**Product brief: robotic chameleon toy**

**Who and why**
- For children from 5 years who want a robot pet that does something: it drives about and hunts.
- Parents buy it as a gift. It is a cheap product, so after safety, cost comes first.

**What it is**
- A battery-powered chameleon that drives over the floor, opens its mouth and shoots out its tongue to fetch bait.
- An infrared handset (38 kHz), developed separately, steers it.

**What it must do**
- Drive at 0.25 m/s or more on hard floors and steer both ways.
- Pick one coin-sized bait off the floor at least 75 mm ahead of its nose, out and back within 1 s.
- Let go of the bait in its mouth and keep all four baits of the set there.
- Roll its eyes and swing its tail, also while driving and without shooting the tongue.
- Make sounds, and glow in changing colours on its back and crest.

**Limits**
- At most 300 mm long, 110 mm wide and 150 mm high with the tongue in, mouth open or shut.
- At most 550 g with cells.
- Runs at 6 V from AA cells (IEC LR6) and draws up to 7.2 W.
- Stands firmly with the tongue fully out.

**Safety and abuse**
- A child may hold any moving part, or put cells in the wrong way round, without damage to the toy.
- Cells are reached only with a tool, and no screw is lost when the door is open.
- Must pass EN 71-1 and EN 62115.

**Volume**
- 200,000 a year. Processes and suppliers are open.

The designer's answer:

Positions are in mm: X forward from the front axle, Y from the middle plane, Z up from the floor.

## Getting about and standing up

**1. It rolls; the legs are fixed covers.** A leg that fits under this trunk steps about 30 mm, so 0.25 m/s would take eight steps a second. Two driven front wheels and a rear castor need two motors, and steer by their difference in speed.

- Each wheel has a size 130 motor through 54:1: (30/10)³ × 36/10 × 20/36. At 188 rpm, a 28 mm tyre gives 0.28 m/s.
- I allow 0.03 N m at each wheel for pushing, which slows it. Both then push 2 × 0.03/0.014 = 4.3 N, close to the toy's weight of 4.9 N. The motor's 2.7 mN m at stall gives 2.7 × 54 × 0.9⁵ = 86 mN m, and about 35 mN m at half of the controller's 0.65 A, still above what I allow.

**2. The castor swings only 38.5° each way.** A full turn would sweep its wheel 5.5 + 11 = 16.5 mm ahead of the pivot at X -98, to X -81.5. The battery bay starts at X -86. I keep the bay; how much the castor scrubs is still open.

**3. The cells lie crosswise, low and behind the axle.** By estimate, the cells (92 g at 55 mm) and tail (15 g at 135 mm) hold the toy down with 7.1 kg mm. The head (80 g at 50 mm) and the extended tongue with its disc pull the other way with 6.1 kg mm, or 6.7 with three discs in the jaw. Gear case, board and trunk add to the safe side.

## A long tongue from a short body

**4. A six-cell scissor.** A rigid tongue must draw back its whole stroke. Sloping down at 18.5° from a root 70 mm up, its tail would end 70 + 138 × sin 18.5° = 114 mm up, above the 84 mm back. The scissor turns 23 mm at its first crossing into 6 × 23 = 138 mm.

- Links are acetal, 30 mm between end holes (half that at the root and the tip), on steel shoulder rivets. The shoulders leave 0.06 mm between links, whatever the peening does.
- Adjacent links are 5.6 mm wide and come within 0.6 mm when folded. Just past full reach they butt, and take a tug off the crank.

**5. Steel discs and a magnet.** A gripper would need a drive at the tip. A 6 × 2 mm magnet needs none, and a 20 × 1 mm disc weighs 2.5 g. The magnet is shut in a cup welded to the tip link.

**6. Two shoulders strip the disc.** They stand 13 mm apart. The 10 mm cup passes; the disc stops with its centre at 67.6 mm along the tongue. The magnet is clear of it 13 mm further back, at 54.6 mm. Folded, the scissor multiplies its 0.1 mm of play about 125 times, so the cup may stop at 50 mm instead of 38 mm. That still frees the disc, which drops onto two ribs in the jaw.

## One motor for tongue, mouth, eyes and tail

**7. Direction chooses the action.** A fourth motor would let eyes and tail run alone, at the price of a motor and its gears. Instead, two springy pawls take the crank along forward and click over backward. Eyes and tail move either way.

**8. The neck shaft lies on the head's hinge line.** The belt to the eyes therefore keeps its length as the head lifts. The shaft turns at 97:1 and the crank at 130:1. At 73 rpm, one turn, and so one shot, takes 0.82 s.

**9. A clutch limits the tongue.** The crank needs about 6 N × 11.5 mm = 0.07 N m; the 6 N is an estimate to be tested. The motor could stall at 0.2 N m. Eight face teeth under 15 N jump at 15 × 5 mm × tan(35° + 15° friction) = 0.09 N m. Through 36 and 48 teeth that is 0.12 N m at the crank, and I take 0.115 N m after a little friction. In mid-stroke that is 10 N at the slider and 1.7 N at the tip. Twenty degrees from either end it is 0.115/(0.0115 × sin 20°) = 29 N at the slider; whether its yoke's 3.2 mm legs bear that isn't worked out yet. Nearer the end the force rises further, but the slider has under 0.7 mm left to go, which I expect play and give to take up.

**10. A cam opens the mouth.** It lifts the head 16° in the first 65° of the crank, then to 20°, so the mouth stays open until the tongue is in. A spring closes it. At full lift, spring and weight ask about 3 N × 24 mm + 0.8 N × 25 mm = 0.09 N m.

**11. Eyes and tail give way.** The round belt slips when an eye is held. An eccentric of 3.2 mm throw rocks an 11.1 mm arm, so the tail swings 17° each way; two detent fingers click out when it is held.

## Pieces and how they are made

At 200,000 a year, a 30 s cycle fills one cavity for about 1,700 hours, so every plastic piece made for this toy is injection moulded.

- **Shells, legs, head, tail: ABS**, walls 1.6 to 1.8 mm (thicker in the tail's inner curl), the flanks of trunk and head drafted 2°. The trunk parts near its widest line. The notches for tail, leg tabs and switch open to that seam and lean 3°, so the mould's halves form them.
- **Back lens and crest: polycarbonate**, translucent for the lamps.
- **Gear case: two ABS frames and two covers.** The frames stand 25.2 mm apart, just over the motor's 25 mm can. Shafts run in greased bores below 250 rpm, so no bearings are bought.
- **Gears: module 0.5.** One acetal cluster gear serves nine places. A held wheel puts 0.085/0.005 = 17 N on the idler's teeth, which bend both ways each turn; idler, neck and clutch gears are glass-filled nylon.
- **Covers** locate on the idler's pin. Their other pin holes are slots that point at it, so shrinkage cannot bind the gears.
- **Pins and shafts: cold-heading steel**, pressed or peened in place, many with shoulders that set positions.
- **Contacts:** stamped, nickel-plated steel.
- **Tyres:** TPE, stretched onto their hubs.
- **Gates:** on the sides of the rear wheel and eye pulley, a gate's stub would face a neighbour only 0.2 and 0.4 mm away. The wheel is therefore gated on its web, 1.7 mm deeper, and the pulley in a pocket 0.6 mm deep, so neither needs trimming.

**Bought:** motors, switches, 27 mm speaker, magnet, belt, connectors, cable clip, screws, insert and cells.

## Power and leads

Four AA cells give 6 V. Two ribs beside each plus plate stand 0.6 mm proud, so a reversed cell's flat end cannot touch; a MOSFET backs them up. A 1.5 A resettable fuse guards the supply, and each wheel motor has one that trips at 0.7 A. A shunt on the main board measures what the two wheel motors draw together: at 0.65 A the controller slows them, and if that lasts 0.5 s, as when a wheel is held, it stops them. Of these circuits, only the bare boards and their sockets are in the model yet.

Motors have 2-pin plugs, lamps 3 and the supply 4. Speaker and home switch use a smaller pitch, so neither fits a motor's socket. Among leads that share a kind of plug a swap can do harm, so one wire of each has its own colour, which is printed beside its socket: left motor red, right yellow, catch white; back lamp yellow, crest white; speaker red, home switch white. The crest's wires cross the neck with slack and are clipped in the head. The back lamp's lead has a loop, so it plugs in with the back lifted.

## Order of assembly

1. Rivet the tongue and close in its magnet. Build up the neck shaft and the crank.
2. Lay motors, shafts, tongue and tail rod in the left frame; screw on the right one.
3. Add gears from the motors outward, then belt and covers.
4. Fit insert, contacts and switch to the belly, then the gear case.
5. Add wheels, tail, castor, legs and main board; plug in the leads; close the back.
6. Put on the right head half, hook the spring while the left side is open, and add eye shaft and crest. Close the left half, press on the eyes and screw on the caps.
7. Insert the cells and screw on the door.

For service, the head comes off first, because it overlaps the back: neck caps, one pressed-on eye, then three screws. Four screws from below then free the back.

## Check against the brief

- **Speed 0.25 m/s:** met, 0.28 m/s on a level floor, where the wheels need far less than 0.03 N m. At about 5.4 V it falls to 0.25 m/s; to keep that on weaker cells, the 54:1 must come down.
- **Steering both ways:** met, but the castor scrubs in tight turns and in reverse. If trials show it thrown off course, the bay must make room for a full swivel.
- **Bait 75 mm ahead:** 85 mm by geometry. The straight tongue ends 7 mm above the floor and relies on about 6 mm of sag; to be tested.
- **Out and back in 1 s:** to be tested; 0.82 s at 73 rpm, but 1.02 s, a miss, if the crank needs 0.07 N m all the way; the 130:1 must then come down.
- **Release and storage of four:** room met, a 4 mm stack whose top lies about 4 mm below the lowest part of the jaw's rim; release to be tested.
- **Eyes and tail while driving:** met, by the catch motor running backward, with the tongue in.
- **Sound and colours:** not shown; speaker and lamp boards are drawn, but their LEDs and driver must be added.
- **Infrared handset:** open; the board needs a 38 kHz receiver, to be tried through the back lens.
- **Size:** met, 269 × 98 × 135 mm; the open head is no higher.
- **Mass:** about 500 g by estimate, too near 550 g to call; all pieces and wires must be added up.
- **6 V:** met, 4 × 1.5 V.
- **7.2 W:** not certain yet, even with the controller's limits. With everything at once, wheels 0.6 A, catch motor 0.27 A and logic with lamps 0.4 A would make 7.6 W, and the speaker adds up to 0.5 W. The controller therefore stops the wheels during a shot. When eyes and tail move while it drives, it dims the lamps until they and the logic take 0.15 A. With fuses alone, a held wheel would draw up to 0.5 A more until its fuse trips: 0.6 + 0.5 + 0.4 = 1.5 A, or 9 W, even with the catch motor at rest. The shunt lets the controller hold both wheels to 0.65 A. With eyes and tail moving that makes 0.65 + 0.27 + 0.15 + 0.08 = 1.15 A, or 6.9 W; with the catch motor at rest and the lamps bright, 0.65 + 0.4 + 0.08 = 1.13 A, or 6.8 W. These currents are estimates, and a starting catch motor can draw 0.8 A, which makes up to 10 W; the controller must also start it gently.
- **Standing with the tongue out:** to be tested; the margin is an estimate.
- **Held parts:** to be tested. The tongue's force rises near the ends of its stroke, so the slider's yoke must be calculated first.
- **Reversed cells:** met; only the 5.5 mm pip fits the ribs' 6.5 mm gap.
- **Cells behind a tool, captive screw:** met; the M2 thread can't slip back through its 1.7 mm hole.
- **EN 71-1 and EN 62115:** to be tested.
- **200,000 a year:** the cluster gear, nine to a toy, takes 15,000 cavity hours and so needs several cavities; assembly is still to be timed.
- **Cost:** not costed; to be priced before release.

design.py (build123d, millimetres) builds the pieces and their assembly, and ends with product, the parts list, where each made piece names the folder of its shop programs. Its other words: bodies: what moves as one, the first standing still; joins: how the copies of a body hold; joints: a tree, each at 0 in the pose drawn; holds_by: the pair that keeps a setting, or hand, or load; stops: copies that meet at the end of a range; loops: pins that close a linkage; couples: gears, screws, belts and cables; followers: pushed along until they touch; rolls: how it runs on the floor; springs: their two ends; cables: drawn only; order: each copy with the way it comes from, and how far; show: about six seconds of the product at work; along: threaded on before the wire is fixed; beside: lies by the product; bends: pressed aside as the other moves; yearly: how many are made in a year; spec: the ratings, loads, sizes and flows of such a product; drives: what moves each axis; tools: tool points with their payload. Part 1 of 3:

FILE: design.py
"""Robot chameleon: an infrared toy with two driven wheels, a lifting head, a scissor tongue, rolling eyes and a swinging tail."""

import math
from bisect import bisect
from functools import cache
from itertools import accumulate

from build123d import *

# Housing pieces have X forward from the front axle, Y to the animal's left and Z up, with the mouth shut.


def toward(start, distance, angle):
    """The point (x, z) that lies a distance from start, at an angle above +X."""
    return start[0] + distance * math.cos(math.radians(angle)), start[1] + distance * math.sin(math.radians(angle))


# ---- Skin. Rows: x, half width, bottom, top, widest line, fullness below it, fullness above it
wall = 1.8
thin_wall = 1.6
skin_draft = 2
draft, least_draft, shut_draft = 0.75, 0.6, 3  # the last at windows, where the mould's halves slide onto each other
inside_r, outside_r = 0.75, 1.5  # at hidden corners between walls
body_rows = (
    (-111, 2, 28, 33, 30, 2.2, 2.2), (-110, 9, 22, 42, 30, 2.4, 2.2), (-106, 19, 15, 55, 30, 2.8, 2.3), (-98, 28, 10, 67, 30, 3.5, 2.4),
    (-86, 34.5, 7.5, 76.5, 30, 4.3, 2.6), (-70, 39, 6.5, 82.5, 30, 4.8, 2.7), (-52, 40.5, 6.5, 84, 30, 5, 2.7), (-32, 39.3, 6.5, 80.5, 30, 5, 2.7),
    (-16, 36.5, 6, 75, 32, 6, 2.6), (-5, 34, 5.5, 71, 39, 7, 2.6), (4, 32.3, 6.5, 68, 43.5, 7, 2.7), (10, 31.5, 12, 66, 44, 6, 2.8), (17, 31.3, 20.5, 64, 44, 4.6, 2.8),
    (26, 31.8, 23, 62, 44, 3.6, 2.8), (36, 32.8, 18.5, 60, 44, 3, 2.6), (47, 33.3, 13.5, 58, 44, 2.7, 2.5), (60, 32.2, 11, 56, 44, 2.6, 2.4),
    (74, 28.8, 13, 54, 44, 2.6, 2.4), (86, 23.5, 18.5, 52, 44, 2.6, 2.4), (95, 16, 26, 50, 44, 2.5, 2.3), (100, 8, 35, 48, 44, 2.3, 2.2), (101.5, 2, 42, 46, 44, 2.2, 2.2))
head_rows = (
    (-10.5, 15, 13, 99, 55, 2.2, 2.2), (-9.3, 22.5, 5, 108, 56, 2.2, 2.2), (-5.5, 29.5, -2, 114, 56, 2.2, 2.2), (3, 33.8, -5, 116.5, 56, 2.1, 2.1),
    (20, 35.5, -6, 116.5, 56, 2.1, 2.1), (42, 36.5, -7, 114.5, 55, 2.1, 2.1), (57, 35.8, -7, 111.5, 53, 2.1, 2.1), (70, 33.3, -4, 106, 52, 2.2, 2.2),
    (83, 28, 4, 96, 50, 2.2, 2.2), (93, 21, 16, 83, 50, 2.2, 2.2), (99.5, 13.5, 28, 70.5, 50, 2.1, 2.1), (102.6, 6.5, 39, 60, 50, 2, 2), (103.5, 1.5, 47, 52, 50, 2, 2))
crest_z = 102
crest_rows = tuple((x, half, crest_z - 4, top, crest_z, 2, full) for x, half, top, full in (
    (-7.5, 2, 108.5, 2), (-6.2, 6, 121, 2.2), (-2.6, 10.5, 130.5, 2.2), (6, 13.5, 134.7, 2.2), (22, 14.8, 133.3, 2.1), (38, 14.3, 127.7, 2), (52, 12, 120, 2),
    (62, 8.5, 113.3, 2), (67.5, 4.5, 108.5, 2), (69, 1.5, 105, 2)))
hump_rows = tuple(tuple((x, half, base - 4, top, base, 2, 2.2) for x, half, top in rows) for base, rows in (
    (61, ((-100, 2, 69), (-99, 4.5, 75), (-94, 7, 79), (-87, 7, 81), (-79, 4, 77.5))),
    (70, ((-87, 2, 74), (-86, 5, 83), (-79, 8.5, 88), (-68, 8, 87.5), (-54, 4, 82))),
    (74, ((-62, 2, 80), (-61, 5.5, 87.5), (-54, 9.5, 92), (-42, 9, 88.5), (-25, 4, 77))),
    (68, ((-32, 2, 76), (-31, 5, 82), (-26, 8, 85), (-19, 7, 80.5), (-13, 4, 72.5)))))
seam_z, jaw_z = 30, 43.5
seam_rise = ((-22, seam_z), (-13, 33), (-5, 39), (5, jaw_z))
jaw_edge = ((72, jaw_z), (77, 39.5), (81, 34), (88, 31), (96, 31), (104, 31.5))
lens_edge = ((-104, 64), (-96, 64.5), (-89, 63.5), (-83, 64.5), (-78, 70), (-73, 74), (-67, 71.5), (-61, 65), (-53, 62.5), (-45, 66.5), (-39, 71.5),
             (-34, 72), (-29, 67.5), (-22, 63.5), (-16, 65.5), (-12, 70.5), (-9, 78))
lip_edge = ((26, 50), (40, 41.5), (55, 36), (69, 33.5), (83, 33), (95, 35), (107, 40))
nape_edge = ((-10, 93), (-7, 90.5), (-4.8, 82), (0, 70), (10, 57))
hump_notch = (90.5, 19)  # height and diameter of the arch that lets the head tip over the first hump
front_thigh = ((-36, 30), (-31, 39.5), (-21, 42.5), (-10, 37), (-2.5, 24), (0, 13), (-6, 5.5), (-17, 6), (-26, 14.5), (-33, 22.5))
front_toes = (((-11, 11.5), (-5, 17.5), (5, 16.5), (13, 13.5), (15, 8.5), (11, 3.5), (3, 3.5), (-7, 7)), ((-35.5, 7), (-32, 12), (-24, 16), (-15, 16), (-13, 10.5), (-22, 4), (-31, 2.5)))
rear_thigh = ((-96.5, 28), (-92, 39), (-80, 44), (-68, 38.5), (-63.5, 28), (-68, 18.5), (-77, 10.5), (-86, 7.5), (-94, 10), (-96.5, 19))
rear_toes = (((-113, 13), (-109, 18), (-99, 20), (-89, 20), (-86, 15), (-93, 9.5), (-103, 7.5), (-110, 8.5)), ((-85, 14), (-81, 19.5), (-71, 17), (-64, 13.5), (-61.5, 9), (-66, 4.5), (-73, 4), (-81, 8)))
front_leg_y, rear_leg_y, thigh_y, toe_y = 38, 34, 48.5, 47
curl = (-132, 68.5)
# Tail rows: turn from straight below the curl, outer and inner radius, then middle and half of the thickness
tail_rows = ((0, 40, 21.5, -0.4, 9.4), (90, 33, 18, -0.4, 9.2), (180, 29, 14.3, -0.4, 8.8), (270, 26.8, 12, -0.4, 8.4), (360, 20.5, 9, -0.4, 8),
             (450, 17, 6.8, 0.8, 6.6), (540, 13.3, 4.8, 2.4, 4.8), (630, 11, 3.4, 3.1, 3.9), (720, 8, 2, 3.3, 3.5), (810, 5.8, 1.2, 3.3, 3.2), (900, 3.8, 0.6, 3.3, 2.8))
tail_root = ((-105.2, 29, 46), (-111.5, 28.6, 46.2), (-118, 28.2, 46.5), (-125, 28, 46.7))  # x, bottom, top
tail_web, tail_web_y = ((-125, 37), (-143, 40), (-157, 58), (-156, 80), (-140, 90), (-122, 87), (-112, 70), (-117, 57), (-125, 53)), 4.4
tail_rib, tail_pegs = -114, ((-132, 90), (-152, 48.7))
gills, gill_width = (((44, 30), (49.5, 34.5)), ((48, 28), (55.5, 34)), ((52.5, 26.5), (60.5, 33))), 2
nostril, nostril_d, nostril_bead = (94.5, 51.5), 7.6, 2

# ---- Axes
axle = (0, 14)
neck = (17, 44)
eye = (57, 71)
pivot_x = -98  # the castor and the tail swing about one upright
rear_axle = (-103.5, 11)
tongue_root, tongue_slope = (24, 69.8), 18.5
head_lift = 20
quick_lift, quick_turn = 0.7, 65  # this share of the lift comes within so many degrees of the crank's home
head_stop, shut_gap = 22, 0.4  # a hand can lift the head so many degrees, and press it so far past shut
crank_angle = 120

# ---- Screws and fits
screw_d, screw_hole, pilot_d, boss_d, well_d = 2.2, 2.5, 1.8, 4.4, 5.2
cap_screw_d, cap_pilot_d, lens_pilot_d = 2.6, 2.1, 1.9  # polycarbonate takes a wider pilot
door_screw_d, insert_d, insert_length = 2, 3, 4  # M2 heat-set insert
door_screw_length, waist_d, waist_length, captive_hole = 6, 1.4, 3.5, 1.7  # the thread is driven through the door once, and then keeps the screw in it
play, gear_play, tight, end_play = 0.2, 0.1, 0.02, 0.15  # tight seats take knurled pins and shafts
shaft_d, journal_d, collar_d, gear_pin_d, pin_d, shaft_end = 2.5, 3, 3.5, 1.5, 2, 0.1  # ends are chamfered by a tenth of the diameter
gear_pin_length, tongue_pin_length, rear_axle_length = 14, 11, 12

# ---- Gearing: wheels 54 to 1, neck shaft 97 to 1, crank 130 to 1
module, shift, backlash = 0.5, 0.35, 0.06
pinion_teeth, cluster_teeth, large_teeth, axle_teeth, ratchet_teeth = 10, 30, 36, 20, 48
face_width, wheel_width, gear_pitch, first_gear_y, hub_length, hub_d = 2.2, 2, 2.4, 15.4, 4, 6
pilot_hub_d, pilot_depth = 5, 1.6  # a recess in the frame centres the axle gear until its axle is pressed in
last_gear_y = first_gear_y + 3 * gear_pitch
pinion_length = 4.5
gate_r, eccentric_gate_r = 3, 4.2  # how far from their axes the gears, the eye pulley and the eccentric are gated
gate_pocket, gate_relief = (2.2, 0.6), (1, 0.4)  # a gate's stub stays in a pocket (diameter, depth), or runs in a relief of the gear case (room beside it, depth)


def train(start, teeth, angles):
    """The centres of a train of gears, from its output back to the motor; teeth: the two that mesh at each step."""
    return list(accumulate(zip(teeth, angles), lambda at, step: toward(at, module * sum(step[0]) / 2, step[1]), initial=start))


reduction = ((large_teeth, pinion_teeth), *[(cluster_teeth, pinion_teeth)] * 3)
left_train = train(axle, ((axle_teeth, large_teeth), *reduction), (107, 122, 167, 170, 164))
right_train = train(axle, ((axle_teeth, large_teeth), *reduction), (107, 69, 108, 175, 185))
catch_train = train(neck, reduction, (242, 159, 130, 95))
crank = train(neck, ((large_teeth, ratchet_teeth),), (-10,))[1]
motor_d, motor_flat, motor_length, motor_nose_d, motor_tail_d = 20.1, 15.1, 25, 6.15, 9.9  # size 130 can, as Mabuchi FA-130
motor_tail, motor_shaft, motor_stub = 2.3, 9.4, 3.6  # the rear boss, and the shaft before and behind the can
motor_tag = (12.5, 2.5, -23.5)  # tip, spacing and depth of the solder tags

# ---- Gear case
frame_y, frame_out, cover_y, cover_out = 12.6, 14.3, 25.1, 26.7
gear_boss_d, shaft_boss_d, gear_room, cover_wall = 3.6, 5.6, 0.6, 1.3
pin_room, pin_slot = 0.05, 0.4  # a cover is located on the idler's pin; its slots for the other pins are so much longer than wide
frame_posts = ((-10.3, 14.8), (-31, 59.5), (17, 76), (61.7, 28.4))
cover_posts = {1: ((-30.5, 53.3), (-41, 35.5), (8.6, 52.4)), -1: ((-26, 41), (-27.5, 53.5), (8.6, 52.4))}
case_ears, ear_y, ear_width = ((-50, 31), (57, 24)), 16.8, 7.2  # x and seat height
spring_post, spring_peg, hook_peg_d, spring_y, spring_d, spring_wire = (45, 27), (42, 47), 2.8, -18, 4, 0.35
flag_y, flag_width, flag_reach = 20.5, 1.6, 3  # the flag on the post's tip keeps the spring's hook
drum_d, drum_y, trunnion_d, trunnion_y = 32, 32, 7, 37.8
stop_angle, stop_thick, stop_radii = 180, 3.5, (8, 13.5)

# ---- Tongue
cells, link_length, link_width, link_thick = 6, 30, 5.6, 2.4
link_gap, link_play = 0.06, 0.1  # the rivet's shoulder sets the gap; the folded scissor multiplies the play 125 times at its tip
crank_throw, mean_pitch, crank_pin_d = 11.5, 17.8, 3.5  # just past full reach the links butt, and take a tug off the crank
shoulder_d, link_head_d, link_head, link_tail_d, link_tail, link_round = 2.6, 4.6, 0.6, 3, 0.5, 0.5
link_top = link_gap / 2 + link_thick
link_pin_length, slider_pin_length, tongue_pin_w = 2 * link_top - 0.1, 10, -5.2
slide_top, slide_thick, slide_back, slide_front, yoke_thick, yoke_rim = -6.5, 2, 9, 15.5, 2.5, 3.3
magnet_d, magnet_thick, magnet_room, cup_d, cup_floor, cup_bevel = 6, 2, 0.2, 10, 0.85, (1.5, 2.2)
tip_drop, plug_d, plug_length, weld_bite = 0.4, 7.4, 1.6, 0.2  # a shear joint: the plug is so much wider than the cup's mouth
cup_height = cup_floor + magnet_thick + magnet_room + plug_length
guide_w, guide_end, guide_lip, ramp_start = link_top + link_head + end_play, 40.5, (45, 7), 12  # the roof over the rivets' heads, and the ramp under the elbows
stripper, stripper_gap, stripper_w = 60, 13, (-12.5, -5.2)  # along the tongue; the cup passes through the gap and the disc does not
follower, follower_d = toward(crank, 10, 103), 4.4
crank_y, pawl_y, ratchet_y, ratchet_out, cam_y, cam_thick = 1.6, 4.3, 7.2, 9.7, 16, 3
crank_shaft_length, shaft_flat, cam_hub_d = 25, 0.45, 5.4
crank_hub_d, crank_flats, notch_r, notch_depth, notches, pawl_thick = 7, 5.6, 9.7, 1, 6, 1
clutch_teeth, clutch_radii, clutch_rise, clutch_angle, clutch_hub = 8, (4, 6), 0.7, 35, 3  # with 15 N on them the teeth jump at 0.09 N m
clutch_spring_d, clutch_wire, dog_relief = 5.4, 0.7, (2.1, 3.7)
disc_d, disc_thick, tray_x, tray_y, tray_z = 20, 1, 78, 5, 23
throat_x, throat_tops, throat_y, palate_z = 66, (45.6, 50.4), 21, 64.2  # the mouth's walls, lowest where the cup passes
tongue = Plane((tongue_root[0], 0, tongue_root[1]), x_dir=(math.cos(math.radians(tongue_slope)), 0, -math.sin(math.radians(tongue_slope))),
               z_dir=(math.sin(math.radians(tongue_slope)), 0, math.cos(math.radians(tongue_slope))))
crank_s, _, crank_w = tongue.to_local_coords(Vector(crank[0], 0, crank[1]))


def along(s, w):
    """The point (x, z) that lies s along the tongue from its root and w above it."""
    point = tongue.from_local_coords((s, 0, w))
    return point.X, point.Z


def lift_at(angle):
    """How far the cam has raised the head at that angle of the crank; the mouth stays open until the tongue is in."""
    part = min(abs((angle + 180) % 360 - 180) / quick_turn, 1)
    return head_lift * (quick_lift * part * part * (3 - 2 * part) + (1 - quick_lift) * math.sin(math.radians(angle / 2)) ** 2)


frame_outline = ((-13.5, 12), (-3, 8.5), (3, 9.5), (8, 15), (15, 24), (26, 27), (36, 22.2), (47, 19), (61, 20), (throat_x - 1.5, 22), (throat_x - 1.5, jaw_z), (throat_x + 1.5, jaw_z),
                 *[along(stripper, w) for w in stripper_w], along(ramp_start, -link_top - end_play), along(-4.5, -link_top - end_play), along(-4.5, guide_w), along(guide_end, guide_w),
                 along(*guide_lip), along(-11.5, guide_lip[1]), (10.5, 67), (7, 62.6), (-8, 65.5), (-33, 63), (-48.8, 53), (-48.8, 37),
                 (-54, 35), (-54, 27), (-20, 27), (-14.5, 24))

# ---- Eyes, neck and head
eye_r, eye_y, socket_y, socket_gap = 22, 27, 23.3, 0.6
eye_rim_y, eye_rim_tilt = 33.2, (-0.18, -0.2)  # the rim's plane at the eye's middle, and its slope along X and Z
ring_y, ring_out, cap_out = drum_y + 0.3, 37.2, 42.5
eye_skirt, cap_rim = socket_y + 0.3 - eye_y, ring_out + 0.3 - trunnion_y
head_screws, head_seat_y = ((-2.5, 101), (64, 97.5), nostril), 12
crest_tab, crest_ribs = (12, 40, 17), (16, 36)
belt_y, belt_d, neck_pulley_d, eye_pulley_d, pulley_width, pulley_hub = -19.3, 1.5, 9, 15, 3.6, 2.5
eye_hub, eye_bore = 11, 19  # where the hub and its bore end, from the dome's centre
eye_shaft_length, neck_shaft_length = 2 * (eye_y + eye_bore), 56  # the eyes are pressed on until their bores bottom

# ---- Wheels, castor and tail drive
tyre_d, tyre_width, tyre_y, tyre_ribs, rib_depth, rim_d, axle_y, hub_bore = 28, 9, 27.2, 56, 0.6, 21.5, 10.5, 7.6
rear_wheel_d, rear_wheel_width, rear_ribs, castor_swivel = 22, 5.4, 44, 38.5
castor_x, castor_r, castor_well, fork_boss = -98.7, 8, ((-96.6, 6.4), (-102.8, 12.6), (-116, 13.4)), (4.4, 0.8)  # the well is round in front and fans out behind
well_top, post_top, post_d, castor_pin_d, fork_bottom, thrust_boss = 26.3, 44.8, 6.2, 3, 22.6, (4.6, 0.5)
sleeve_bottom, sleeve_top = well_top + thin_wall + 0.05, post_top + 1.3
castor_pin_head, castor_pin_length = (6, 1.2), sleeve_top + play - fork_bottom
tail_slot = (13.6, 28.2, 47.6)  # half width, bottom, top
eccentric_d, eccentric_throw, eccentric_hub, lever_r, lever_pin_d, sleeve_d, tang = 12, 3.2, 2.5, 11.1, 3, 9.8, (-117, 33, 42, 3.8)
detent_d, detent_depth, detent_preload, detent_z, finger_width, arm_top, knob_z = 2.4, 0.5, 0.15, 42, 4.6, 32.3, 30.1
rod_y, rod_thick, rod_z, rod_height, rod_guides = -12.3, 2.4, 29.3, 3.2, (-45, -4)
lever_z, fork_top = (tang[1] + tang[2]) / 2, well_top - 0.05 - thrust_boss[1]

# ---- Battery bay, legs and electrics
cell_d, cell_length, cell_z, cell_pitch, saddle_y = 14.3, 50.3, 15.3, 15.3, 16  # IEC LR6 (AA)
bay_x, bay_length, bay_width, bay_draft, door_z, roof_z = -55.25, 61.8, 55.4, 1, 5.3, 22.7
roof_top = roof_z + wall
cell_x = [bay_x + (k - 1.5) * cell_pitch for k in range(4)]
door_lap, door_corner, door_screw_x, door_lobe_d, door_ear_d, door_ear_top, door_tab_y, door_tab_width = 0.9, 2, -16.3, 11.6, 8.6, 9, 22.7, 6
body_screws, body_seat_z = ((-19.8, 29.5), (-94.5, 21)), 24.5
front_tab_x, rear_tab_x, tab_y, tab_z, tab_width, tab_thick, leg_rib = -28.5, -74, 31.5, 30.2, 12, 2.1, 1.4
strip, plate_width, plate_bar, lug_width, lug_length, lug_slot = 0.3, 5.5, (8.2, 10.5), 3.5, 3.5, 1  # the contact plates
contact_y = bay_width / 2 - (roof_z - door_z) * math.tan(math.radians(bay_draft)) - strip
cell_spring_d, cell_spring_wire, cell_spring_length = 5.5, 0.45, 2 * contact_y - cell_length
guard_gap, guard_proud = 6.5, 0.6  # a cell's pip, 5.5 by 1, reaches the plate between two ribs, and its flat end does not
switch_x, switch_z, switch_y, switch_travel, switch_size, knob, slider_plate = -48, 31.7, -34.3, 4, (11.6, 5, 5.6), (4.6, 3), 2.4
home_size, home_s, home_w, home_stroke, home_reach = (4.8, 3.4, 8.6), -4.1, -7.5, 2, 2.6
speaker_at, speaker_d, speaker_thick, speaker_tag, speaker_seat = (44.5, 35.7), 27, 5, (3, 10, 3), 0.8  # behind the right gills
board_x, board_z, board_size, board_thick, board_hole = -68.75, 38, (38.5, 56), 1.6, 2.4
board_posts = ((-84.5, 15.5), (-84.5, -15.5), (-58.5, 17), (-58.5, -17))
lamp_size, lamp_pitch, back_lamp, crest_lamp, lens_seat_z = (44, 12), 36, (-54, 68), (26, 108), 75.5
lamp_lead_pitch, clip_size, clip_y = 3.6, (3.2, 0.8, 5), 5
lens_screws, crest_screws = ((x - lamp_pitch / 2, x + lamp_pitch / 2) for x, _ in (back_lamp, crest_lamp))
# JST PH and ZH: pitch, length beyond the end pins, width, the body's offset from the pins, height, and height with the plug in
jst = {"PH": (2, 3.9, 4.5, -0.55, 6, 8), "ZH": (1.5, 3, 3.5, -0.45, 4.5, 5.6)}
plug_kinds = {"motor": ("PH", 2), "lamp": ("PH", 3), "supply": ("PH", 4), "signal": ("ZH", 2)}
# Sockets on the main board: x, y, turn and kind
sockets = {"left motor": (-52.8, 20.5, 90, "motor"), "right motor": (-52.8, 13, 90, "motor"), "back lamp": (-52.8, 4.5, 90, "lamp"), "crest lamp": (-52.8, -5, 90, "lamp"),
           "home switch": (-52.8, -13.5, 90, "signal"), "catch motor": (-52.8, -21, 90, "motor"), "supply": (-67, -24.6, 0, "supply"), "speaker": (-68, 24.6, 0, "signal")}
wire_d = 0.9


# ---- Sculpted bodies

def through(rows, count):
    """Rows at even steps on smooth curves through the given ones."""
    steps = [math.hypot(b[0] - a[0], max(abs(v - u) for u, v in zip(a[1:4], b[1:4]))) for a, b in zip(rows, rows[1:])]
    rates = [[(v - u) / h for u, v in zip(a, b)] for a, b, h in zip(rows, rows[1:], steps)]
    slopes = [rates[0], *([(p * g + q * h) / (g + h) if p * q else 0 for p, q in zip(a, b)] for a, b, h, g in zip(rates, rates[1:], steps, steps[1:])), rates[-1]]
    out = []
    for i in range(count):
        s, k = i * sum(steps) / (count - 1), 0
        while k < len(steps) - 1 and s > steps[k]:
            s, k = s - steps[k], k + 1
        t, h = s / steps[k], steps[k]
        out.append([(1 + 2 * t) * (1 - t) ** 2 * a + t * (1 - t) ** 2 * h * p + t * t * (3 - 2 * t) * b + t * t * (t - 1) * h * q
                    for a, b, p, q in zip(rows[k], rows[k + 1], slopes[k], slopes[k + 1])])
    return out


def read(curve, x):
    """The value at x of a list of (x, value)."""
    k = min(max(bisect([p[0] for p in curve], x), 1), len(curve) - 1)
    (x0, v0), (x1, v1) = curve[k - 1], curve[k]
    return v0 + (v1 - v0) * (x - x0) / (x1 - x0)


def stations(rows, inset, count):
    """Even rows (x, half width, bottom, top, widest line, fullness below, fullness above) of the body that lies inset inside the skin."""
    fine, out = through(rows, 8 * count), through(rows, count)
    if not inset:
        return out
    x0, x1 = rows[0][0], rows[-1][0]
    places = [x0 + inset + (r[0] - x0) * (x1 - x0 - 2 * inset) / (x1 - x0) for r in out]
    for column, inward in ((1, -1), (2, 1), (3, -1)):
        curve = []
        for a, r, b in zip(fine[:1] + fine, fine, fine[1:] + fine[-1:]):
            lean = math.atan2(b[column] - a[column], b[0] - a[0])
            point = (r[0] - inward * inset * math.sin(lean), r[column] + inward * inset * math.cos(lean))
            if not curve or point[0] > curve[-1][0] + 1e-4:
                curve.append(point)
        for r, x in zip(out, places):
            r[column] = read(curve, x)
    for r, x in zip(out, places):
        r[0], r[4] = x, read([(f[0], f[4]) for f in fine], x)
        r[1], r[2], r[3] = max(r[1], 0.5), min(r[2], r[4] - 0.5), max(r[3], r[4] + 0.5)
    return out


def arch(x, half, mid, crown, power, past, lean):
    """Half a section at x, from one end of the widest line over the crown to the other; its flanks lean in, for draft."""
    turns = [k * math.pi / 400 for k in range(401)]
    base = mid - math.copysign(past, crown - mid)
    lean = min(lean * abs(crown - base), 0.3 * half)
    rise = [abs(math.sin(t)) ** (2 / power) if 0 < k < 400 else 0 for k, t in enumerate(turns)]
    fine = [Vector(x, (half - lean * r) * math.copysign(abs(math.cos(t)) ** (2 / power), math.cos(t)), base + (crown - base) * r) for t, r in zip(turns, rise)]
    run = [0, *accumulate((b - a).length for a, b in zip(fine, fine[1:]))]
    spots = [(bisect(run, s := run[-1] * k / 14) - 1, s) for k in range(1, 14)]
    points = [fine[0], *(fine[i] + (fine[i + 1] - fine[i]) * ((s - run[i]) / (run[i + 1] - run[i])) for i, s in spots), fine[-1]]
    ways = [Vector(0, -lean, way * (crown - base)).normalized() * (run[-1] / 14) for way in (1, -1)]
    return Wire([Edge.make_spline(points, ways, parameters=list(range(15)), scale=False), Edge.make_line(points[-1], points[0])])


@cache
def dome(rows, side, inset=0.0, past=0.0, count=30):
    """The part of a sculpted body above (side 1) or below (-1) its widest line, which it overruns by past."""
    lean = math.tan(math.radians(skin_draft))
    return Solid.make_loft([arch(r[0], r[1], r[4], r[3 if side > 0 else 2], r[6 if side > 0 else 5], past, lean) for r in stations(rows, inset, count)])


@cache
def cheek(rows, inset=0.0, past=0.0, count=30):
    """The left half of a sculpted body that parts on the middle plane."""
    lean = math.tan(math.radians(skin_draft))
    return Solid.make_loft([arch(r[0], (r[3] - r[2]) / 2, 0, r[1], r[6], past, lean).moved(Pos(0, 0, (r[2] + r[3]) / 2) * Rot(-90, 0, 0)) for r in stations(rows, inset, count)])


@cache
def pillow(outline, y0, y1, inset=0.0, past=0.0, power=3.2):
    """A cushion on an outline (x, z) that swells from y0 out to y1."""
    rim = Edge.make_spline([Vector(x, 0, z) for x, z in outline], periodic=True)
    middle = Face(Wire([rim])).center()
    points = []
    for k in range(16):
        point, across = rim.position_at(k / 16), rim.tangent_at(k / 16).cross(Vector(0, 1, 0))
        points.append(point + across * math.copysign(inset, across.dot(middle - point)))
    low, high, wires = y0 - past, y1 - inset, []
    for rise in (0, 0.2, 0.4, 0.58, 0.74, 0.86, 0.94, 0.98, 0.997):
        size = (1 - rise ** power) ** (1 / power) * (1 - 0.04 * rise)
        ring = [middle + (p - middle) * size + Vector(0, low + (high - low) * rise, 0) for p in points]
        wires.append(Wire([Edge.make_spline(ring, periodic=True, parameters=list(range(17)))]))
    return Solid.make_loft(wires)


@cache
def coil(inset=0.0, last=900):
    """The left half of the tail's tapering tube, from its root to the turn given."""
    _, _, _, y, thick = tail_rows[0]
    rings = [(Vector(x - inset, y, low), Vector(x - inset, y, high), thick) for x, low, high in tail_root]
    for turn, outer, inner, y, thick in through(tail_rows, 51):
        way = Vector(-math.sin(math.radians(turn)), 0, -math.cos(math.radians(turn)))
        if turn <= last + 1:
            rings.append((Vector(curl[0], y, curl[1]) + way * outer, Vector(curl[0], y, curl[1]) + way * inner, thick))
    wires = []
    for k, (a, b, thick) in enumerate(rings):
        rise = Vector(-0.02 * (k == 0), 1, 0)  # the root's end leans, for draft
        across, foot = (b - a).normalized() * ((b - a).length / 2 - inset), (a + b) / 2 - Vector(0, inset / 2, 0)
        ring = [foot - across * math.cos(n * math.pi / 8) + rise * ((thick - inset / 2) * math.sin(n * math.pi / 8)) for n in range(9)]
        ways = [(rise * way + across.normalized() * 0.04) * (thick * math.pi / 8) for way in (1, -1)]
        wires.append(Wire([Edge.make_spline(ring, ways, parameters=list(range(9)), scale=False), Edge.make_line(ring[-1], ring[0])]))
    return Solid.make_loft(wires)


# ---- Moulded features

def rod(start, end, d, taper=0.0):
    """A round from start to end, d across at the end and wider toward the start by the taper."""
    start, end = Vector(start), Vector(end)
    length, plane = (end - start).length, Plane(start, z_dir=end - start)
    if not taper:
        return Solid.make_cylinder(d / 2, length, plane)
    return Solid.make_cone(d / 2 + length * math.tan(math.radians(taper)), d / 2, length, plane)


def peg(at, y0, y1, d, taper=draft):
    """A boss or hole across the animal at (x, z), d across at y1."""
    return rod((at[0], y0, at[1]), (at[0], y1, at[1]), d, taper)


def post(x, y, z0, z1, d, taper=draft):
    """An upright boss or hole, d across at z1."""
    return rod((x, y, z0), (x, y, z1), d, taper)


def bore(mouth, floor, d):
    """A deep hole, d across at its mouth; its core pin tapers."""
    return rod(floor, mouth, d, -least_draft)


def blunt(solid, y, r):
    """The feature with the edges of its face at y rounded."""
    return solid.fillet(r, solid.edges().filter_by_position(Axis.Y, y - 0.01, y + 0.01))


def oblong(at, angle, y0, y1, d, longer):
    """A slot across the animal at (x, z), d wide at y1 and longer along the angle; its core pin tapers."""
    with BuildPart() as pin:
        for y in (y0, y1):
            with BuildSketch(Plane.XZ.offset(-y)):
                with Locations(at):
                    SlotCenterToCenter(longer, d + 2 * abs(y1 - y) * math.tan(math.radians(least_draft)), rotation=angle)
        loft(ruled=True)
    return pin.part.solid()


def drafted(points, way, taper):
    """A prism on a polygon that narrows along the way by the taper."""
    base = Face(Wire.make_polygon(points))
    if base.normal_at().dot(Vector(way)) < 0:
        base = Face(Wire.make_polygon(points[::-1]))
    return Solid.extrude_taper(base, way, taper) if taper else Solid.extrude(base, way)


def slab(points, y0, y1, taper=draft):
    """A rib across the animal on an outline (x, z), from its root at y0."""
    return drafted([(x, y0, z) for x, z in points], (0, y1 - y0, 0), taper)


def pillar(points, z0, z1, taper=draft):
    """An upright rib on an outline (x, y), from its root at z0."""
    return drafted([(x, y, z0) for x, y in points], (0, 0, z1 - z0), taper)


def span(a0, a1, b0, b1):
    """The corners of a rectangle."""
    return [(a0, b0), (a1, b0), (a1, b1), (a0, b1)]


def spoke(centre, angle, r0, r1, a0, a1):
    """A rectangle from r0 to r1 along a ray, and from a0 to a1 across it."""
    return [toward(toward(centre, r, angle), a, angle + 90) for r, a in span(r0, r1, a0, a1)]


def bearing(a, b):
    return math.degrees(math.atan2(b[1] - a[1], b[0] - a[0]))


def sloped(s0, s1, w0, w1):
    """A rectangle that lies along the tongue."""
    return [along(s, w) for s, w in span(s0, s1, w0, w1)]


def both(*solids):
    """The features and their mirror images on the other side."""
    return [s for solid in solids for s in (solid, solid.mirror(Plane.XZ))]


def swept(curves, y0=-60, y1=60, lean=(0, 0)):
    """A cutter across the animal. Its outline joins the curves (x, z) by straight lines; lean shears it, for draft."""
    point = lambda p: Vector(p[0] + lean[0] * y0, y0, p[1] + lean[1] * y0)
    edges = [Edge.make_spline([point(p) for p in curve]) for curve in curves if len(curve) > 1]
    edges += [Edge.make_line(point(a[-1]), point(b[0])) for a, b in zip(curves, curves[1:] + curves[:1])]
    return Solid.extrude(Face(Wire(edges)), Vector(lean[0], 1, lean[1]) * (y1 - y0))


def gear_outline(teeth, shifted):
    """An involute gear with a tooth on +X; shifted is 1 on pinions and -1 on their wheels."""
    pitch, pressure = module * teeth / 2, math.radians(20)
    base, root = pitch * math.cos(pressure), pitch + module * (shifted * shift - 1.25)
    tip = pitch + module * (shifted * shift + (0.85 if shifted > 0 else 1))
    involute = lambda r: math.tan(math.acos(base / r)) - math.acos(base / r)
    half = lambda r: (module * (math.pi / 2 + 2 * shifted * shift * math.tan(pressure)) - backlash) / (2 * pitch) + involute(pitch) - involute(max(r, base))
    start = max(root, base - 0.02)
    edges = []
    for k in range(teeth):
        at = lambda r, side, k=k: Vector(r, 0).rotate(Axis.Z, 360 * k / teeth + side * math.degrees(half(r)))
        for side in (-1, 1):
            edges.append(Edge.make_three_point_arc(at(start, side), at((start + tip) / 2, side), at(tip, side)))
            if start > root:
                edges.append(Edge.make_line(at(root, side), at(start, side)))
        edges += [Edge.make_line(at(tip, -1), at(tip, 1)), Edge.make_line(at(root, 1), at(root, -1, k + 1))]
    outline = Face(Wire(edges))
    return outline if outline.normal_at().Z > 0 else -outline


def tread_outline(d, ribs, depth):
    """A wheel with crosswise ribs."""
    steps = ((-0.2, 0), (0.2, 0), (0.38, depth), (0.62, depth))
    return Face(Wire.make_polygon([Vector(d / 2 - dip, 0).rotate(Axis.Z, 360 * (k + part) / ribs) for k in range(ribs) for part, dip in steps]))


def turned(profile):
    """A half section (radius, height), ready to revolve about Z."""
    return Face(Wire.make_polygon([(r, 0, z) for r, z in profile]))


# ---- Body

def body(side, inset=0.0):
    """The belly (-1) or the back (1), or the room inside it."""
    return dome(body_rows, side, inset, 2 + inset / 2, 44)


def above_seam(jaw=True):
    """All that lies above the belly's rim."""
    front = [list(jaw_edge), [(112, 150)]] if jaw else [[(130, jaw_z)], [(130, 150)]]
    return swept([[(-140, seam_z)], list(seam_rise), *front, [(-140, 150)]])


def above_lens_edge():
    return swept([[(-125, lens_edge[0][1])], list(lens_edge), [(lens_edge[-1][0], 110)], [(-125, 110)]])


def bay_outline(grow):
    return span(bay_x - bay_length / 2 - grow, bay_x + bay_length / 2 + grow, -bay_width / 2 - grow, bay_width / 2 + grow)


def bay_room():
    """Its corners are rounded, but for those where the contact plates go through the roof."""
    room = pillar(bay_outline(0), door_z, roof_z, bay_draft)
    return room.fillet(inside_r, [edge for edge in room.edges() if edge.center().Z > door_z + 1 and abs(edge.center().X - bay_x) > 1])


def door_plate(grow, z0, z1):
    """The door's outline, with round corners and the lobe for its screw."""
    edge = bay_x + bay_length / 2 + door_lap + grow
    with BuildSketch(Plane.XY.offset(z0)) as outline:
        with Locations((bay_x, 0)):
            RectangleRounded(2 * (edge - bay_x), bay_width + 2 * (door_lap + grow), door_corner + grow)
        with Locations(((bay_x + door_screw_x) / 2, 0)):
            SlotCenterToCenter(door_screw_x - bay_x, door_lobe_d + 2 * grow)
        fillet([v for v in outline.vertices() if abs(v.X - edge) < 0.01 and abs(v.Y) < door_lobe_d], door_corner - grow)
    return Solid.extrude(outline.sketch.face(), (0, 0, z1 - z0))


def castor_recess(grow=0.0, z0=0.0):
    """The well in which the castor swivels."""
    left = [(x, y + grow * (1.4 if k < 2 else 1)) for k, (x, y) in enumerate(castor_well)]
    well = (pillar(left + [(x, -y) for x, y in left[::-1]], z0, well_top + grow, 1) + post(castor_x, 0, z0, well_top + grow, 2 * (castor_r + grow), 1)).solid()
    return well if grow else well.fillet(thrust_boss[1], well.edges().group_by(Axis.Z)[-1])  # the radius ends above the fork


def wheel_arches(grow=0.0):
    """Their inner faces lean out toward the top."""
    r, inner = tyre_d / 2 + 1.2 + grow, cover_out + play - grow
    arch_top = [toward(axle, r, angle) for angle in (4, 45, 90, 135, 176)]
    side = Wire([Edge.make_three_point_arc(*[(x, frame_out, z) for x, z in arch_top[::2]]),
                 *Wire.make_polygon([(x, frame_out, z) for x, z in (arch_top[-1], (-r - 1, 0), (r + 1, 0), arch_top[0])], close=False).edges()])
    leaning = Plane((0, inner, axle[1] + tyre_d / 2), z_dir=Vector(0, 1, 0).rotate(Axis.X, -shut_draft))
    return both(Solid.extrude(Face(side), (0, 45, 0)).split(leaning, Keep.TOP))


def wheel_slots(grow=0.0):
    """Openings in the floor for the axle gears' covers."""
    return both(pillar(span(-8.7 - grow, 8.9 + grow, last_gear_y - 1.5 - grow, 30), 0, 16 + grow, shut_draft))


def drum_notches(grow=0.0):
    return both(peg(neck, cover_y - 0.4 - grow, 56, drum_d + 0.6 + 2 * grow, 0))


def tail_notch(grow=0.0, z0=tail_slot[1]):
    half, _, top = tail_slot
    return pillar(span(-120, pivot_x - 3.6 + grow, -half - grow, half + grow), z0, top + grow, shut_draft)


def tab_notches(grow=0.0):
    return both(*[pillar(span(x - tab_width / 2 - 0.5 - grow, x + tab_width / 2 + 0.5 + grow, tab_y + 2.8, 45), seam_z - 2, tab_z + tab_thick + play + grow, shut_draft) for x in (front_tab_x, rear_tab_x)])


def switch_slot(grow=0.0):
    reach = (knob[0] + switch_travel) / 2 + 0.3 + grow
    return pillar(span(switch_x - reach, switch_x + reach, -45, switch_y), seam_z - 2, switch_z + knob[1] / 2 + play + grow, shut_draft)


def door_tab_slots(grow=0.0):
    """Windows in the bay's rear wall; they narrow down to the ledges on which the door's tabs lie."""
    rear, half, top, ledge = bay_x - bay_length / 2, door_tab_width / 2 + 1.3 + grow, roof_top + 1, door_z + wall - end_play - grow
    window = pillar(span(rear - 8, rear + 1.6 + grow, door_tab_y - half, door_tab_y + half), top, ledge, shut_draft)
    return both((window & pillar(span(rear - 3 - grow, rear + 8, 0, 40), top + 1, ledge - 1)).solid())


def gill_cutters(grow=0.0):
    with BuildSketch(Plane.XZ.offset(-24)) as slots:
        for a, b in gills:
            with Locations(((a[0] + b[0]) / 2, (a[1] + b[1]) / 2)):
                Ellipse(math.dist(a, b) / 2 + 0.4 + grow, gill_width / 2 + grow, rotation=math.degrees(math.atan2(b[1] - a[1], b[0] - a[0])))
    return [Solid.extrude(slot, (0, 12, 0)) for slot in slots.sketch.faces()]


@cache
def make_belly():
    """Belly and lower jaw in one, with the battery bay, the castor's well, the throat's wall and the seats of all that the body holds."""
    rear, front, half = bay_x - bay_length / 2, bay_x + bay_length / 2, bay_width / 2
    bedded = body(-1, wall / 2)
    with BuildPart() as belly:
        add(body(-1))
        add([pillar(span(rear - 4.4, front + 2.9, -half - 2.8, half + 2.8), 17, door_z, 1), post(door_screw_x, 0, 9, door_z, door_lobe_d + 3.6, 1)])  # the door's frame
        add([body(-1, wall), above_seam()], mode=Mode.SUBTRACT)
        add(drum_notches() + [tail_notch()], mode=Mode.SUBTRACT)
        inside = [castor_recess(thin_wall), *both(*[post(x, y, 0, body_seat_z + 3.5, well_d + 2.6) for x, y in body_screws])]
        inside += both(*[post(x, tab_y, 0, tab_z, boss_d + 0.2, least_draft) for x in (front_tab_x, rear_tab_x)], post(case_ears[1][0], ear_y, 0, case_ears[1][1], boss_d))
        inside += [pillar(span(switch_x + dx - 0.9, switch_x + dx + 0.9, switch_y, -half - 0.5), 0, top, least_draft)
                   for dx, top in ((-switch_size[0] / 2 - 0.75, switch_z + 2), (0, switch_z - switch_size[2] / 2), (switch_size[0] / 2 + 0.75, switch_z + 2))]
        inside += [pillar(span(switch_x + side * (switch_size[0] / 2 - 1.5), switch_x + side * (switch_size[0] / 2 + 1), switch_y + switch_size[1] - 0.1, -half + 0.5), roof_z + 1, switch_z + 1.8, 0.6)
                   for side in (-1, 1)]  # behind the switch, against a push on its knob
        inside += [pillar(span(throat_x - 0.9, throat_x + 0.9, -40, 40), 10, jaw_z - 0.5, least_draft),  # the jaw is a closed pocket; the discs lie on two ribs
                   *both(pillar(span(throat_x, 100, tray_y - 0.7, tray_y + 0.7), 10, tray_z))]
        add([solid for feature in inside for solid in (feature & bedded).solids()])
        fillet(belly.edges().filter_by_position(Axis.X, throat_x - 1, throat_x).filter_by(GeomType.BSPLINE).sort_by(SortBy.LENGTH)[-1], inside_r)  # behind the throat's wall
        add([pillar(bay_outline(wall), door_z + 1.2, roof_top, 1), post(door_screw_x, 0, door_z + 1.2, door_ear_top + thin_wall, door_lobe_d + 3),
             pillar(span(front + 1, door_screw_x, -door_lobe_d / 2 - 3, door_lobe_d / 2 + 3), door_z + 1.2, door_z + wall + thin_wall), post(door_screw_x, 0, door_ear_top, door_ear_top + insert_length + 2.2, 2 * insert_d + 0.2)])
        add([post(pivot_x, 0, well_top + 1, post_top, post_d, least_draft), *both(post(case_ears[0][0], ear_y, roof_z + 1, case_ears[0][1], boss_d)),
             *[post(x, y, roof_z + 1, board_z, boss_d) for x, y in board_posts]])
        add([bay_room(), door_plate(end_play, 0, door_z + wall), castor_recess(), *wheel_arches(),
             post(door_screw_x, 0, 0, door_ear_top, door_ear_d + 0.4),
             *wheel_slots(), *both(*[post(x, y, 0, body_seat_z, well_d) for x, y in body_screws])], mode=Mode.SUBTRACT)
        add([pillar(span(x + cell_pitch / 2 - 0.7, x + cell_pitch / 2 + 0.7, -half + 4, half - 4), roof_z + 0.5, cell_z + 3) for x in cell_x[:3]])  # between the cells
        add(both(pillar(span(rear - 0.5, front + 0.5, saddle_y - 0.65, saddle_y + 0.65), roof_z + 0.4, cell_z + 2.5) - [peg((x, cell_z), 0, half, cell_d + 0.3, 0) for x in cell_x]))
        add([pillar(span(x + way * guard_gap / 2, x + way * (guard_gap / 2 + 1.3), side * (contact_y - guard_proud), side * (half + 0.8)), roof_z + 0.5, plate_bar[1] + 1)
             for x, side in zip(cell_x, (1, -1, 1, -1)) for way in (1, -1)])  # beside each plus plate, against a reversed cell
        holes = [post(pivot_x, 0, post_top + 1, well_top - 1, castor_pin_d + 0.1, least_draft), bore((door_screw_x, 0, door_ear_top - 1), (door_screw_x, 0, door_ear_top + insert_length + 1), insert_d)]
        holes += [bore((x, y, board_z + 1), (x, y, board_z - 10), pilot_d) for x, y in board_posts]
        holes += both(*[bore((x, ear_y, z + 1), (x, ear_y, z - 7), pilot_d) for x, z in case_ears], *[bore((x, tab_y, tab_z + 1), (x, tab_y, tab_z - 13), pilot_d) for x in (front_tab_x, rear_tab_x)],
                      *[post(x, y, body_seat_z - 1, body_seat_z + 3, screw_hole, 0) for x, y in body_screws], *[post(x, y, body_seat_z + 2, body_seat_z + 4, boss_d + play, 0) for x, y in body_screws],
                      *[pillar(span(x - lug_width / 2 - play, x + lug_width / 2 + play, contact_y + strip - lug_slot, contact_y + strip), roof_z - 1, roof_top + 1, 0) for x in cell_x])
        add(holes + door_tab_slots() + both(*gill_cutters()), mode=Mode.SUBTRACT)
    return belly.part


def neck_opening():
    """The back ends here, under the head."""
    return slab([(14, 35), (10, 56), (4.5, 72), (4.5, 90), (120, 90), (120, 35)], -60, 60, 0)


def make_back():
    """The upper shell of the trunk, with two bridges that carry the lens."""
    bedded = body(1, wall / 2)
    with BuildPart() as back:
        add(body(1))
        add(body(1, wall), mode=Mode.SUBTRACT)
        add([(pillar(span(x - 1, x + 1, -40, 40), 85, back_lamp[1] + 0.3) & bedded).solid() for x in lens_screws])
        add(above_seam(jaw=False), mode=Mode.INTERSECT)
        for x, y in body_screws:
            add(both((post(x, y, 70, 45, boss_d + 0.35, least_draft) & bedded).solid(), post(x, y, 45, body_seat_z + 2, boss_d, least_draft)))
        add([above_lens_edge(), neck_opening(), *drum_notches()], mode=Mode.SUBTRACT)
        add([tail_notch(), switch_slot(), *tab_notches()], mode=Mode.SUBTRACT)
        add([post(x, 0, lens_seat_z, back_lamp[1], 6, least_draft) for x in lens_screws])
        add([post(x, 0, 80, back_lamp[1] - 1, screw_hole - 0.1, least_draft) for x in lens_screws]
            + both(*[bore((x, y, body_seat_z + 1), (x, y, body_seat_z + 18), pilot_d) for x, y in body_screws]), mode=Mode.SUBTRACT)
    return back.part


def make_back_lens():
    """The translucent back, with its wavy edge and four humps."""
    with BuildPart() as lens:
        add(body(1))
        for rows in hump_rows:
            add(dome(rows, 1, count=14))
        add(body(1, wall), mode=Mode.SUBTRACT)
        for rows in hump_rows:
            add(dome(rows, 1, thin_wall, 1, 14), mode=Mode.SUBTRACT)
        add(above_lens_edge().moved(Pos(0, 0, 0.1)), mode=Mode.INTERSECT)
        for x, rows in zip(lens_screws, hump_rows[1:]):
            add((post(x, 0, 95, lens_seat_z, boss_d - 0.2) & dome(rows, 1, thin_wall / 2, 0.5, 14)).solid())
            add(bore((x, 0, lens_seat_z - 1), (x, 0, lens_seat_z + 7.5), lens_pilot_d), mode=Mode.SUBTRACT)
    return lens.part


def make_battery_door():
    rear, front = bay_x - bay_length / 2, bay_x + bay_length / 2
    with BuildPart() as door:
        add(door_plate(-0.05, door_z, door_z + wall))
        add(post(door_screw_x, 0, door_z, door_ear_top, door_ear_d))
        add([pillar(span(rear + 2, front - 2, y - 0.6, y + 0.6), door_z + wall, cell_z - cell_d / 2 - 0.1, 0) for y in (-saddle_y, saddle_y)])  # under the cells
        add(both(pillar(span(rear - 2.2, rear + 3, door_tab_y - door_tab_width / 2, door_tab_y + door_tab_width / 2), door_z + wall, door_z + wall + 1.2, 0)))
        add([post(door_screw_x, 0, 0, door_ear_top - thin_wall, well_d, 0), post(door_screw_x, 0, 0, door_ear_top + 1, captive_hole, 0)], mode=Mode.SUBTRACT)
    return door.part


# ---- Legs and tail

def flank(grow=0.0):
    """The trunk's outline from above, as an upright prism that the legs stand against."""
    edge = [Vector(r[0], r[1] + 0.2 + grow, -20) for r in through(body_rows, 44) if -100 < r[0] < 8]
    corners = [edge[-1], Vector(edge[-1].X, 10, -20), Vector(edge[0].X, 10, -20), edge[0]]
    return Solid.extrude(Face(Wire([Edge.make_spline(edge), *Wire.make_polygon(corners, close=False).edges()])), (0, 0, 90))


def leg(thigh, toes, base_y, tab_x, side):
    """A hollow thigh with two toes, a rib across it, and the tab that is screwed to the belly."""
    with BuildPart() as shell:
        add(pillow(thigh, base_y, thigh_y, past=0.6))
        for toe in toes:
            add(pillow(toe, base_y, toe_y, past=0.9))
        add(pillow(thigh, base_y, thigh_y, thin_wall, 1.5), mode=Mode.SUBTRACT)
        for toe in toes:
            add(pillow(toe, base_y, toe_y, thin_wall, 1.8), mode=Mode.SUBTRACT)
        bedded, middle = pillow(thigh, base_y, thigh_y, thin_wall / 2, 1.2), tab_z + tab_thick / 2
        add((slab(span(-130, 30, middle - leg_rib / 2, middle + leg_rib / 2), thigh_y, base_y - 0.3, least_draft) & bedded).solid())
        add([slab(span(-130, 30, -10, 60), 20, base_y, 0), flank()], mode=Mode.SUBTRACT)
        tab = slab(span(tab_x - tab_width / 2, tab_x + tab_width / 2, tab_z - 0.15, tab_z + tab_thick + 0.15), thigh_y, tab_y - 3, least_draft)
        add((tab & bedded).solid())
        add((tab & slab(span(-130, 30, -10, 60), 20, base_y, 0)).solid())
        add(post(tab_x, tab_y, seam_z - 2, seam_z + 5, screw_hole, 0), mode=Mode.SUBTRACT)
        if side < 0:
            mirror(about=Plane.XZ, mode=Mode.REPLACE)
    return shell.part

def make_left_front_leg():
    return leg(front_thigh, front_toes, front_leg_y, front_tab_x, 1)


def make_right_front_leg():
    return leg(front_thigh, front_toes, front_leg_y, front_tab_x, -1)


def make_left_rear_leg():
    return leg(rear_thigh, rear_toes, rear_leg_y, rear_tab_x, 1)


def make_right_rear_leg():
    return leg(rear_thigh, rear_toes, rear_leg_y, rear_tab_x, -1)


@cache
def tail_shell():
    """Half of the hollow spiral; a web joins its turns, and the root's end wall and rib take the lever's tang."""
    _, low, high, thick = tang
    hollow = [(curl[0] + (x - curl[0]) * 0.9, curl[1] + (z - curl[1]) * 0.9) for x, z in tail_web[:-2]] + [(-120, 60), (-128, 55), (-128, 41)]
    with BuildPart() as shell:
        add(coil())
        add(slab(tail_web, -0.2, tail_web_y, 2))
        add(coil(thin_wall, 378), mode=Mode.SUBTRACT)
        add(slab(hollow[1:], -2, tail_web_y - thin_wall, 0), mode=Mode.SUBTRACT)
        add((slab(span(tail_rib - 0.8, tail_rib + 0.8, 25, 50), 12, -1) & rod((tail_rib - 2, -0.3, 37.4), (tail_rib + 2, -0.3, 37.4), 16.2)).solid())
        add([peg(at, 7.6, -1, boss_d - 0.4) for at in tail_pegs])
        add([slab(span(-180, -90, 10, 110), -5, 0, 0), slab(span(tang[0] - 1, -100, low - 0.1, high + 0.1), -1, thick / 2 + 0.05, 0)], mode=Mode.SUBTRACT)
    return shell.part


def make_left_tail():
    with BuildPart() as half:
        add(tail_shell())
        add([bore((x, -1, z), (x, 4, z), pin_d + 0.15) for x, z in tail_pegs], mode=Mode.SUBTRACT)
    return half.part


def make_right_tail():
    with BuildPart() as half:
        add(tail_shell())
        add([peg(at, 1, -2.5, pin_d, 0) for at in tail_pegs])
        mirror(about=Plane.XZ, mode=Mode.REPLACE)
    return half.part


# ---- Head

def mouth_opening():
    """All that lies below the lip and the nape; it widens outward, for draft."""
    return swept([[(-20, nape_edge[0][1] + 0.5)], list(nape_edge), list(lip_edge), [(107, -30)], [(-20, -30)]], -5, 50, lean=(0.014, 0.016))


def crest_opening(grow=0.0):
    return dome(crest_rows, 1, -end_play - grow, 1, 24)


def hump_arch(grow=0.0):
    return rod((-16, 0, hump_notch[0]), (-6.5 + grow, 0, hump_notch[0]), hump_notch[1] + 2 * grow)


@cache
def head_shell():
    """The left half of the upper head, with the eye's socket, the neck ring, the nostril, the palate and the seat of the crest."""
    socket_d = 2 * (eye_r + socket_gap)
    skin, bedded = cheek(head_rows, past=1), cheek(head_rows, wall / 2, 1.5)
    point, normal = max(skin.find_intersection_points(Axis((nostril[0], 0, nostril[1]), (0, 1, 0))), key=lambda hit: hit[0].Y)
    rim_plane = Plane((eye[0], eye_rim_y, eye[1]), z_dir=(-eye_rim_tilt[0], 1, -eye_rim_tilt[1]))
    cup = (peg(eye, socket_y - wall, 42, socket_d + 2 * wall + 0.6, -1) & bedded).solid().split(rim_plane, Keep.BOTTOM)
    rim = (peg(eye, socket_y - 3, 42, socket_d + 2 * wall, 1).split(rim_plane, Keep.BOTTOM) - cheek(head_rows, 0.75 * wall, 1.7)).solid()
    with BuildPart() as head:
        add(skin)
        add(Solid.make_torus(nostril_d / 2, nostril_bead, Plane(point - normal * (nostril_bead - 0.45), z_dir=normal)))
        add(cheek(head_rows, wall, 2), mode=Mode.SUBTRACT)
        add([mouth_opening(), crest_opening(), hump_arch()], mode=Mode.SUBTRACT)
        add(peg(neck, ring_y, ring_out, drum_d))
        add(cup)
        add(rim)
        ribs = [slab(span(x - 0.8, x + 0.8, low, high), 26, y, least_draft) for x in crest_ribs
                for low, high, y in ((crest_z - 4, crest_z + 0.08, 11), (crest_z + thin_wall - 0.04, crest_z + 4.5, 15.4))]
        ribs.append(slab(span(eye[0] - 1, eye[0] + 1, jaw_z + shut_gap - 0.1, eye[1] - eye_r - wall), 38, 29, least_draft))  # lands on the jaw's rim
        ribs.append(slab(span(throat_x + 0.5, 110, palate_z - 0.95, palate_z + 0.95), 34, -1, least_draft))  # the palate keeps the discs out of the head
        add([(feature & bedded).solid() for feature in ribs + [peg(at, 30, -1, boss_d, least_draft) for at in head_screws]])
        add(blunt(peg(eye, 45, socket_y, socket_d, 1), socket_y, inside_r), mode=Mode.SUBTRACT)
        add(peg(eye, socket_y - 0.3, eye_y + eye_hub - end_play, shaft_boss_d, least_draft))  # a long bearing, whose end takes the eye's thrust
        add([peg(eye, 10, 45, shaft_d + play, 0), peg(eye, socket_y - wall - 0.5, socket_y - wall + 0.8, shaft_d + 0.1, 45), peg(neck, 20, 45, trunnion_d + 0.3, 0),
             peg(neck, 20, ring_y, drum_d + 0.6, 0), slab(span(-20, 120, 20, 140), -5, 0, 0)], mode=Mode.SUBTRACT)
        add(blunt((peg(neck, 45, ring_y + wall, drum_d - 2 * wall) - peg(neck, 30, 46, trunnion_d + 3.6, 0)).solid(), ring_y + wall, inside_r), mode=Mode.SUBTRACT)
        add(peg(neck, ring_out - 0.9, 45, drum_d - 8, 0), mode=Mode.SUBTRACT)
        add(slab(spoke(neck, stop_angle, *stop_radii, -stop_thick, 0), ring_y + 0.3, cover_out + 2, least_draft))  # meets the rib in the drum
    return head.part


def make_left_head():
    """Its peg reaches in to the cam, and is braced against the eye's socket."""
    bedded, to_eye = cheek(head_rows, wall / 2, 1.5), bearing(follower, eye)
    with BuildPart() as head:
        add(head_shell())
        add([(feature & bedded).solid() for feature in (peg(follower, 38, cam_y, follower_d - 0.335, least_draft), slab(spoke(follower, to_eye, 0, 6.6, -1.1, 1.1), 38, socket_y - 1, least_draft))])
        add(slab(spoke(follower, to_eye, 0, 9.5, -0.9, 0.9), socket_y - 0.6, cam_y + cam_thick + 0.4, least_draft))
        add([bore((x, -1, z), (x, 12, z), pilot_d) for x, z in head_screws], mode=Mode.SUBTRACT)
    return head.part


def make_right_head():
    """Three wells take the screws. This half goes on first; the spring's open hook then lies between its peg's shoulder and the gear case."""
    bedded = cheek(head_rows, wall / 2, 1.5)
    with BuildPart() as head:
        add(head_shell())
        add([(peg(spring_peg, 38, -spring_y + 2.5, boss_d - 0.2, least_draft) & bedded).solid(), peg(spring_peg, -spring_y + 3, frame_out + 0.3, hook_peg_d - 0.07, least_draft)])
        add([(peg(at, 30, head_seat_y - thin_wall, well_d + 2.6) & bedded).solid() for at in head_screws])
        add([peg(at, 30, head_seat_y, well_d) for at in head_screws] + [peg(at, -1, head_seat_y + 1, screw_hole - 0.15, least_draft) for at in head_screws], mode=Mode.SUBTRACT)
        mirror(about=Plane.XZ, mode=Mode.REPLACE)
    return head.part


def crest_heel(grow=0.0):
    """The crest's hidden edge steps up over the head's rear screw."""
    return pillar(span(-20, 3.5 + grow, -20, 20), crest_z - 2, crest_z + 3.6 + grow, 3)


def make_crest():
    """A translucent fin; the head's halves close on its two flanges."""
    with BuildPart() as crest:
        add(dome(crest_rows, 1, 0, 1, 24))
        add(pillar(span(crest_tab[0], crest_tab[1], -crest_tab[2], crest_tab[2]), crest_z - 0.5, crest_z + thin_wall, 0))
        add([dome(crest_rows, 1, thin_wall, 2, 24), pillar(span(-20, 80, -30, 30), crest_z - 5, crest_z, 0), crest_heel()], mode=Mode.SUBTRACT)
        for x in crest_screws:  # the lamp's bosses
            add((post(x, 0, 140, crest_lamp[1], boss_d - 0.3, least_draft) & dome(crest_rows, 1, thin_wall / 2, 1.5, 24)).solid())
            add(bore((x, 0, crest_lamp[1] - 1), (x, 0, crest_lamp[1] + 12), lens_pilot_d), mode=Mode.SUBTRACT)
    return crest.part


def make_eye():
    with BuildPart() as dome_:
        with BuildSketch(Plane.XZ):
            Circle(eye_r)
            Circle(eye_r - thin_wall, mode=Mode.SUBTRACT)
            Rectangle(eye_r + 1, eye_r + 1, align=Align.MIN, mode=Mode.INTERSECT)
            Polygon((eye_r - thin_wall, 0), (eye_r - thin_wall + 0.06, eye_skirt), (eye_r + 0.06, eye_skirt), (eye_r, 0), align=None)
        revolve(axis=Axis.Z)
        add(post(0, 0, eye_r - 1, eye_hub, shaft_boss_d - 0.6, least_draft))
        add(post(0, 0, 0, eye_bore, shaft_d - tight, 0), mode=Mode.SUBTRACT)
        chamfer(dome_.edges().filter_by(GeomType.CIRCLE).sort_by(SortBy.RADIUS)[:2].sort_by(Axis.Z)[0], 0.3)
    return dome_.part


def make_neck_cap():
    """A domed cap with a raised ring round its screw; z is measured out from the trunnion's end."""
    r, rim, top = drum_d / 2, cap_rim, cap_out - trunnion_y
    with BuildPart() as cap:
        with BuildSketch(Plane.XZ) as section:
            with BuildLine():
                Polyline((7.4, top - 0.2), (7.2, top + 0.8), (3.9, top + 0.8), (3.7, thin_wall), (cap_screw_d / 2 + 0.15, thin_wall), (cap_screw_d / 2 + 0.15, 0), (trunnion_d / 2 + 0.05, 0),
                         (trunnion_d / 2 + 0.05, -1.2), (5.1, -1.2), (5.3, top - 1.8), (r - 1.7, top - 3.2), (r - thin_wall, rim), (r, rim), (r - 0.1, top - 2.6))
                ThreePointArc((r - 0.1, top - 2.6), (r - 0.4, top - 1.9), (r - 1.1, top - 1.5))
                ThreePointArc((r - 1.1, top - 1.5), (11, top - 0.65), (7.4, top - 0.2))
            make_face()
        revolve(axis=Axis.Z)
    return cap.part


# ---- Gear case

def gear_seats(side):
    """The gears on that side that run on pins: centre, tip radius, and the Y of their inner and outer faces."""
    tip = lambda teeth: module * (teeth / 2 + 1 - shift)
    wheel = left_train if side > 0 else right_train
    clusters = [wheel[2:5]] + [catch_train[1:4]] * (side > 0)
    seats = [(wheel[1], tip(large_teeth), last_gear_y, last_gear_y + face_width)]
    for centres in clusters:
        seats += [(at, tip(cluster_teeth), first_gear_y + k * gear_pitch, first_gear_y + (k + 1) * gear_pitch + face_width) for k, at in enumerate(centres[::-1])]
    return seats


motors = ((left_train[-1], 1), (right_train[-1], -1), (catch_train[-1], 1))  # centre, and the side that the shaft points to
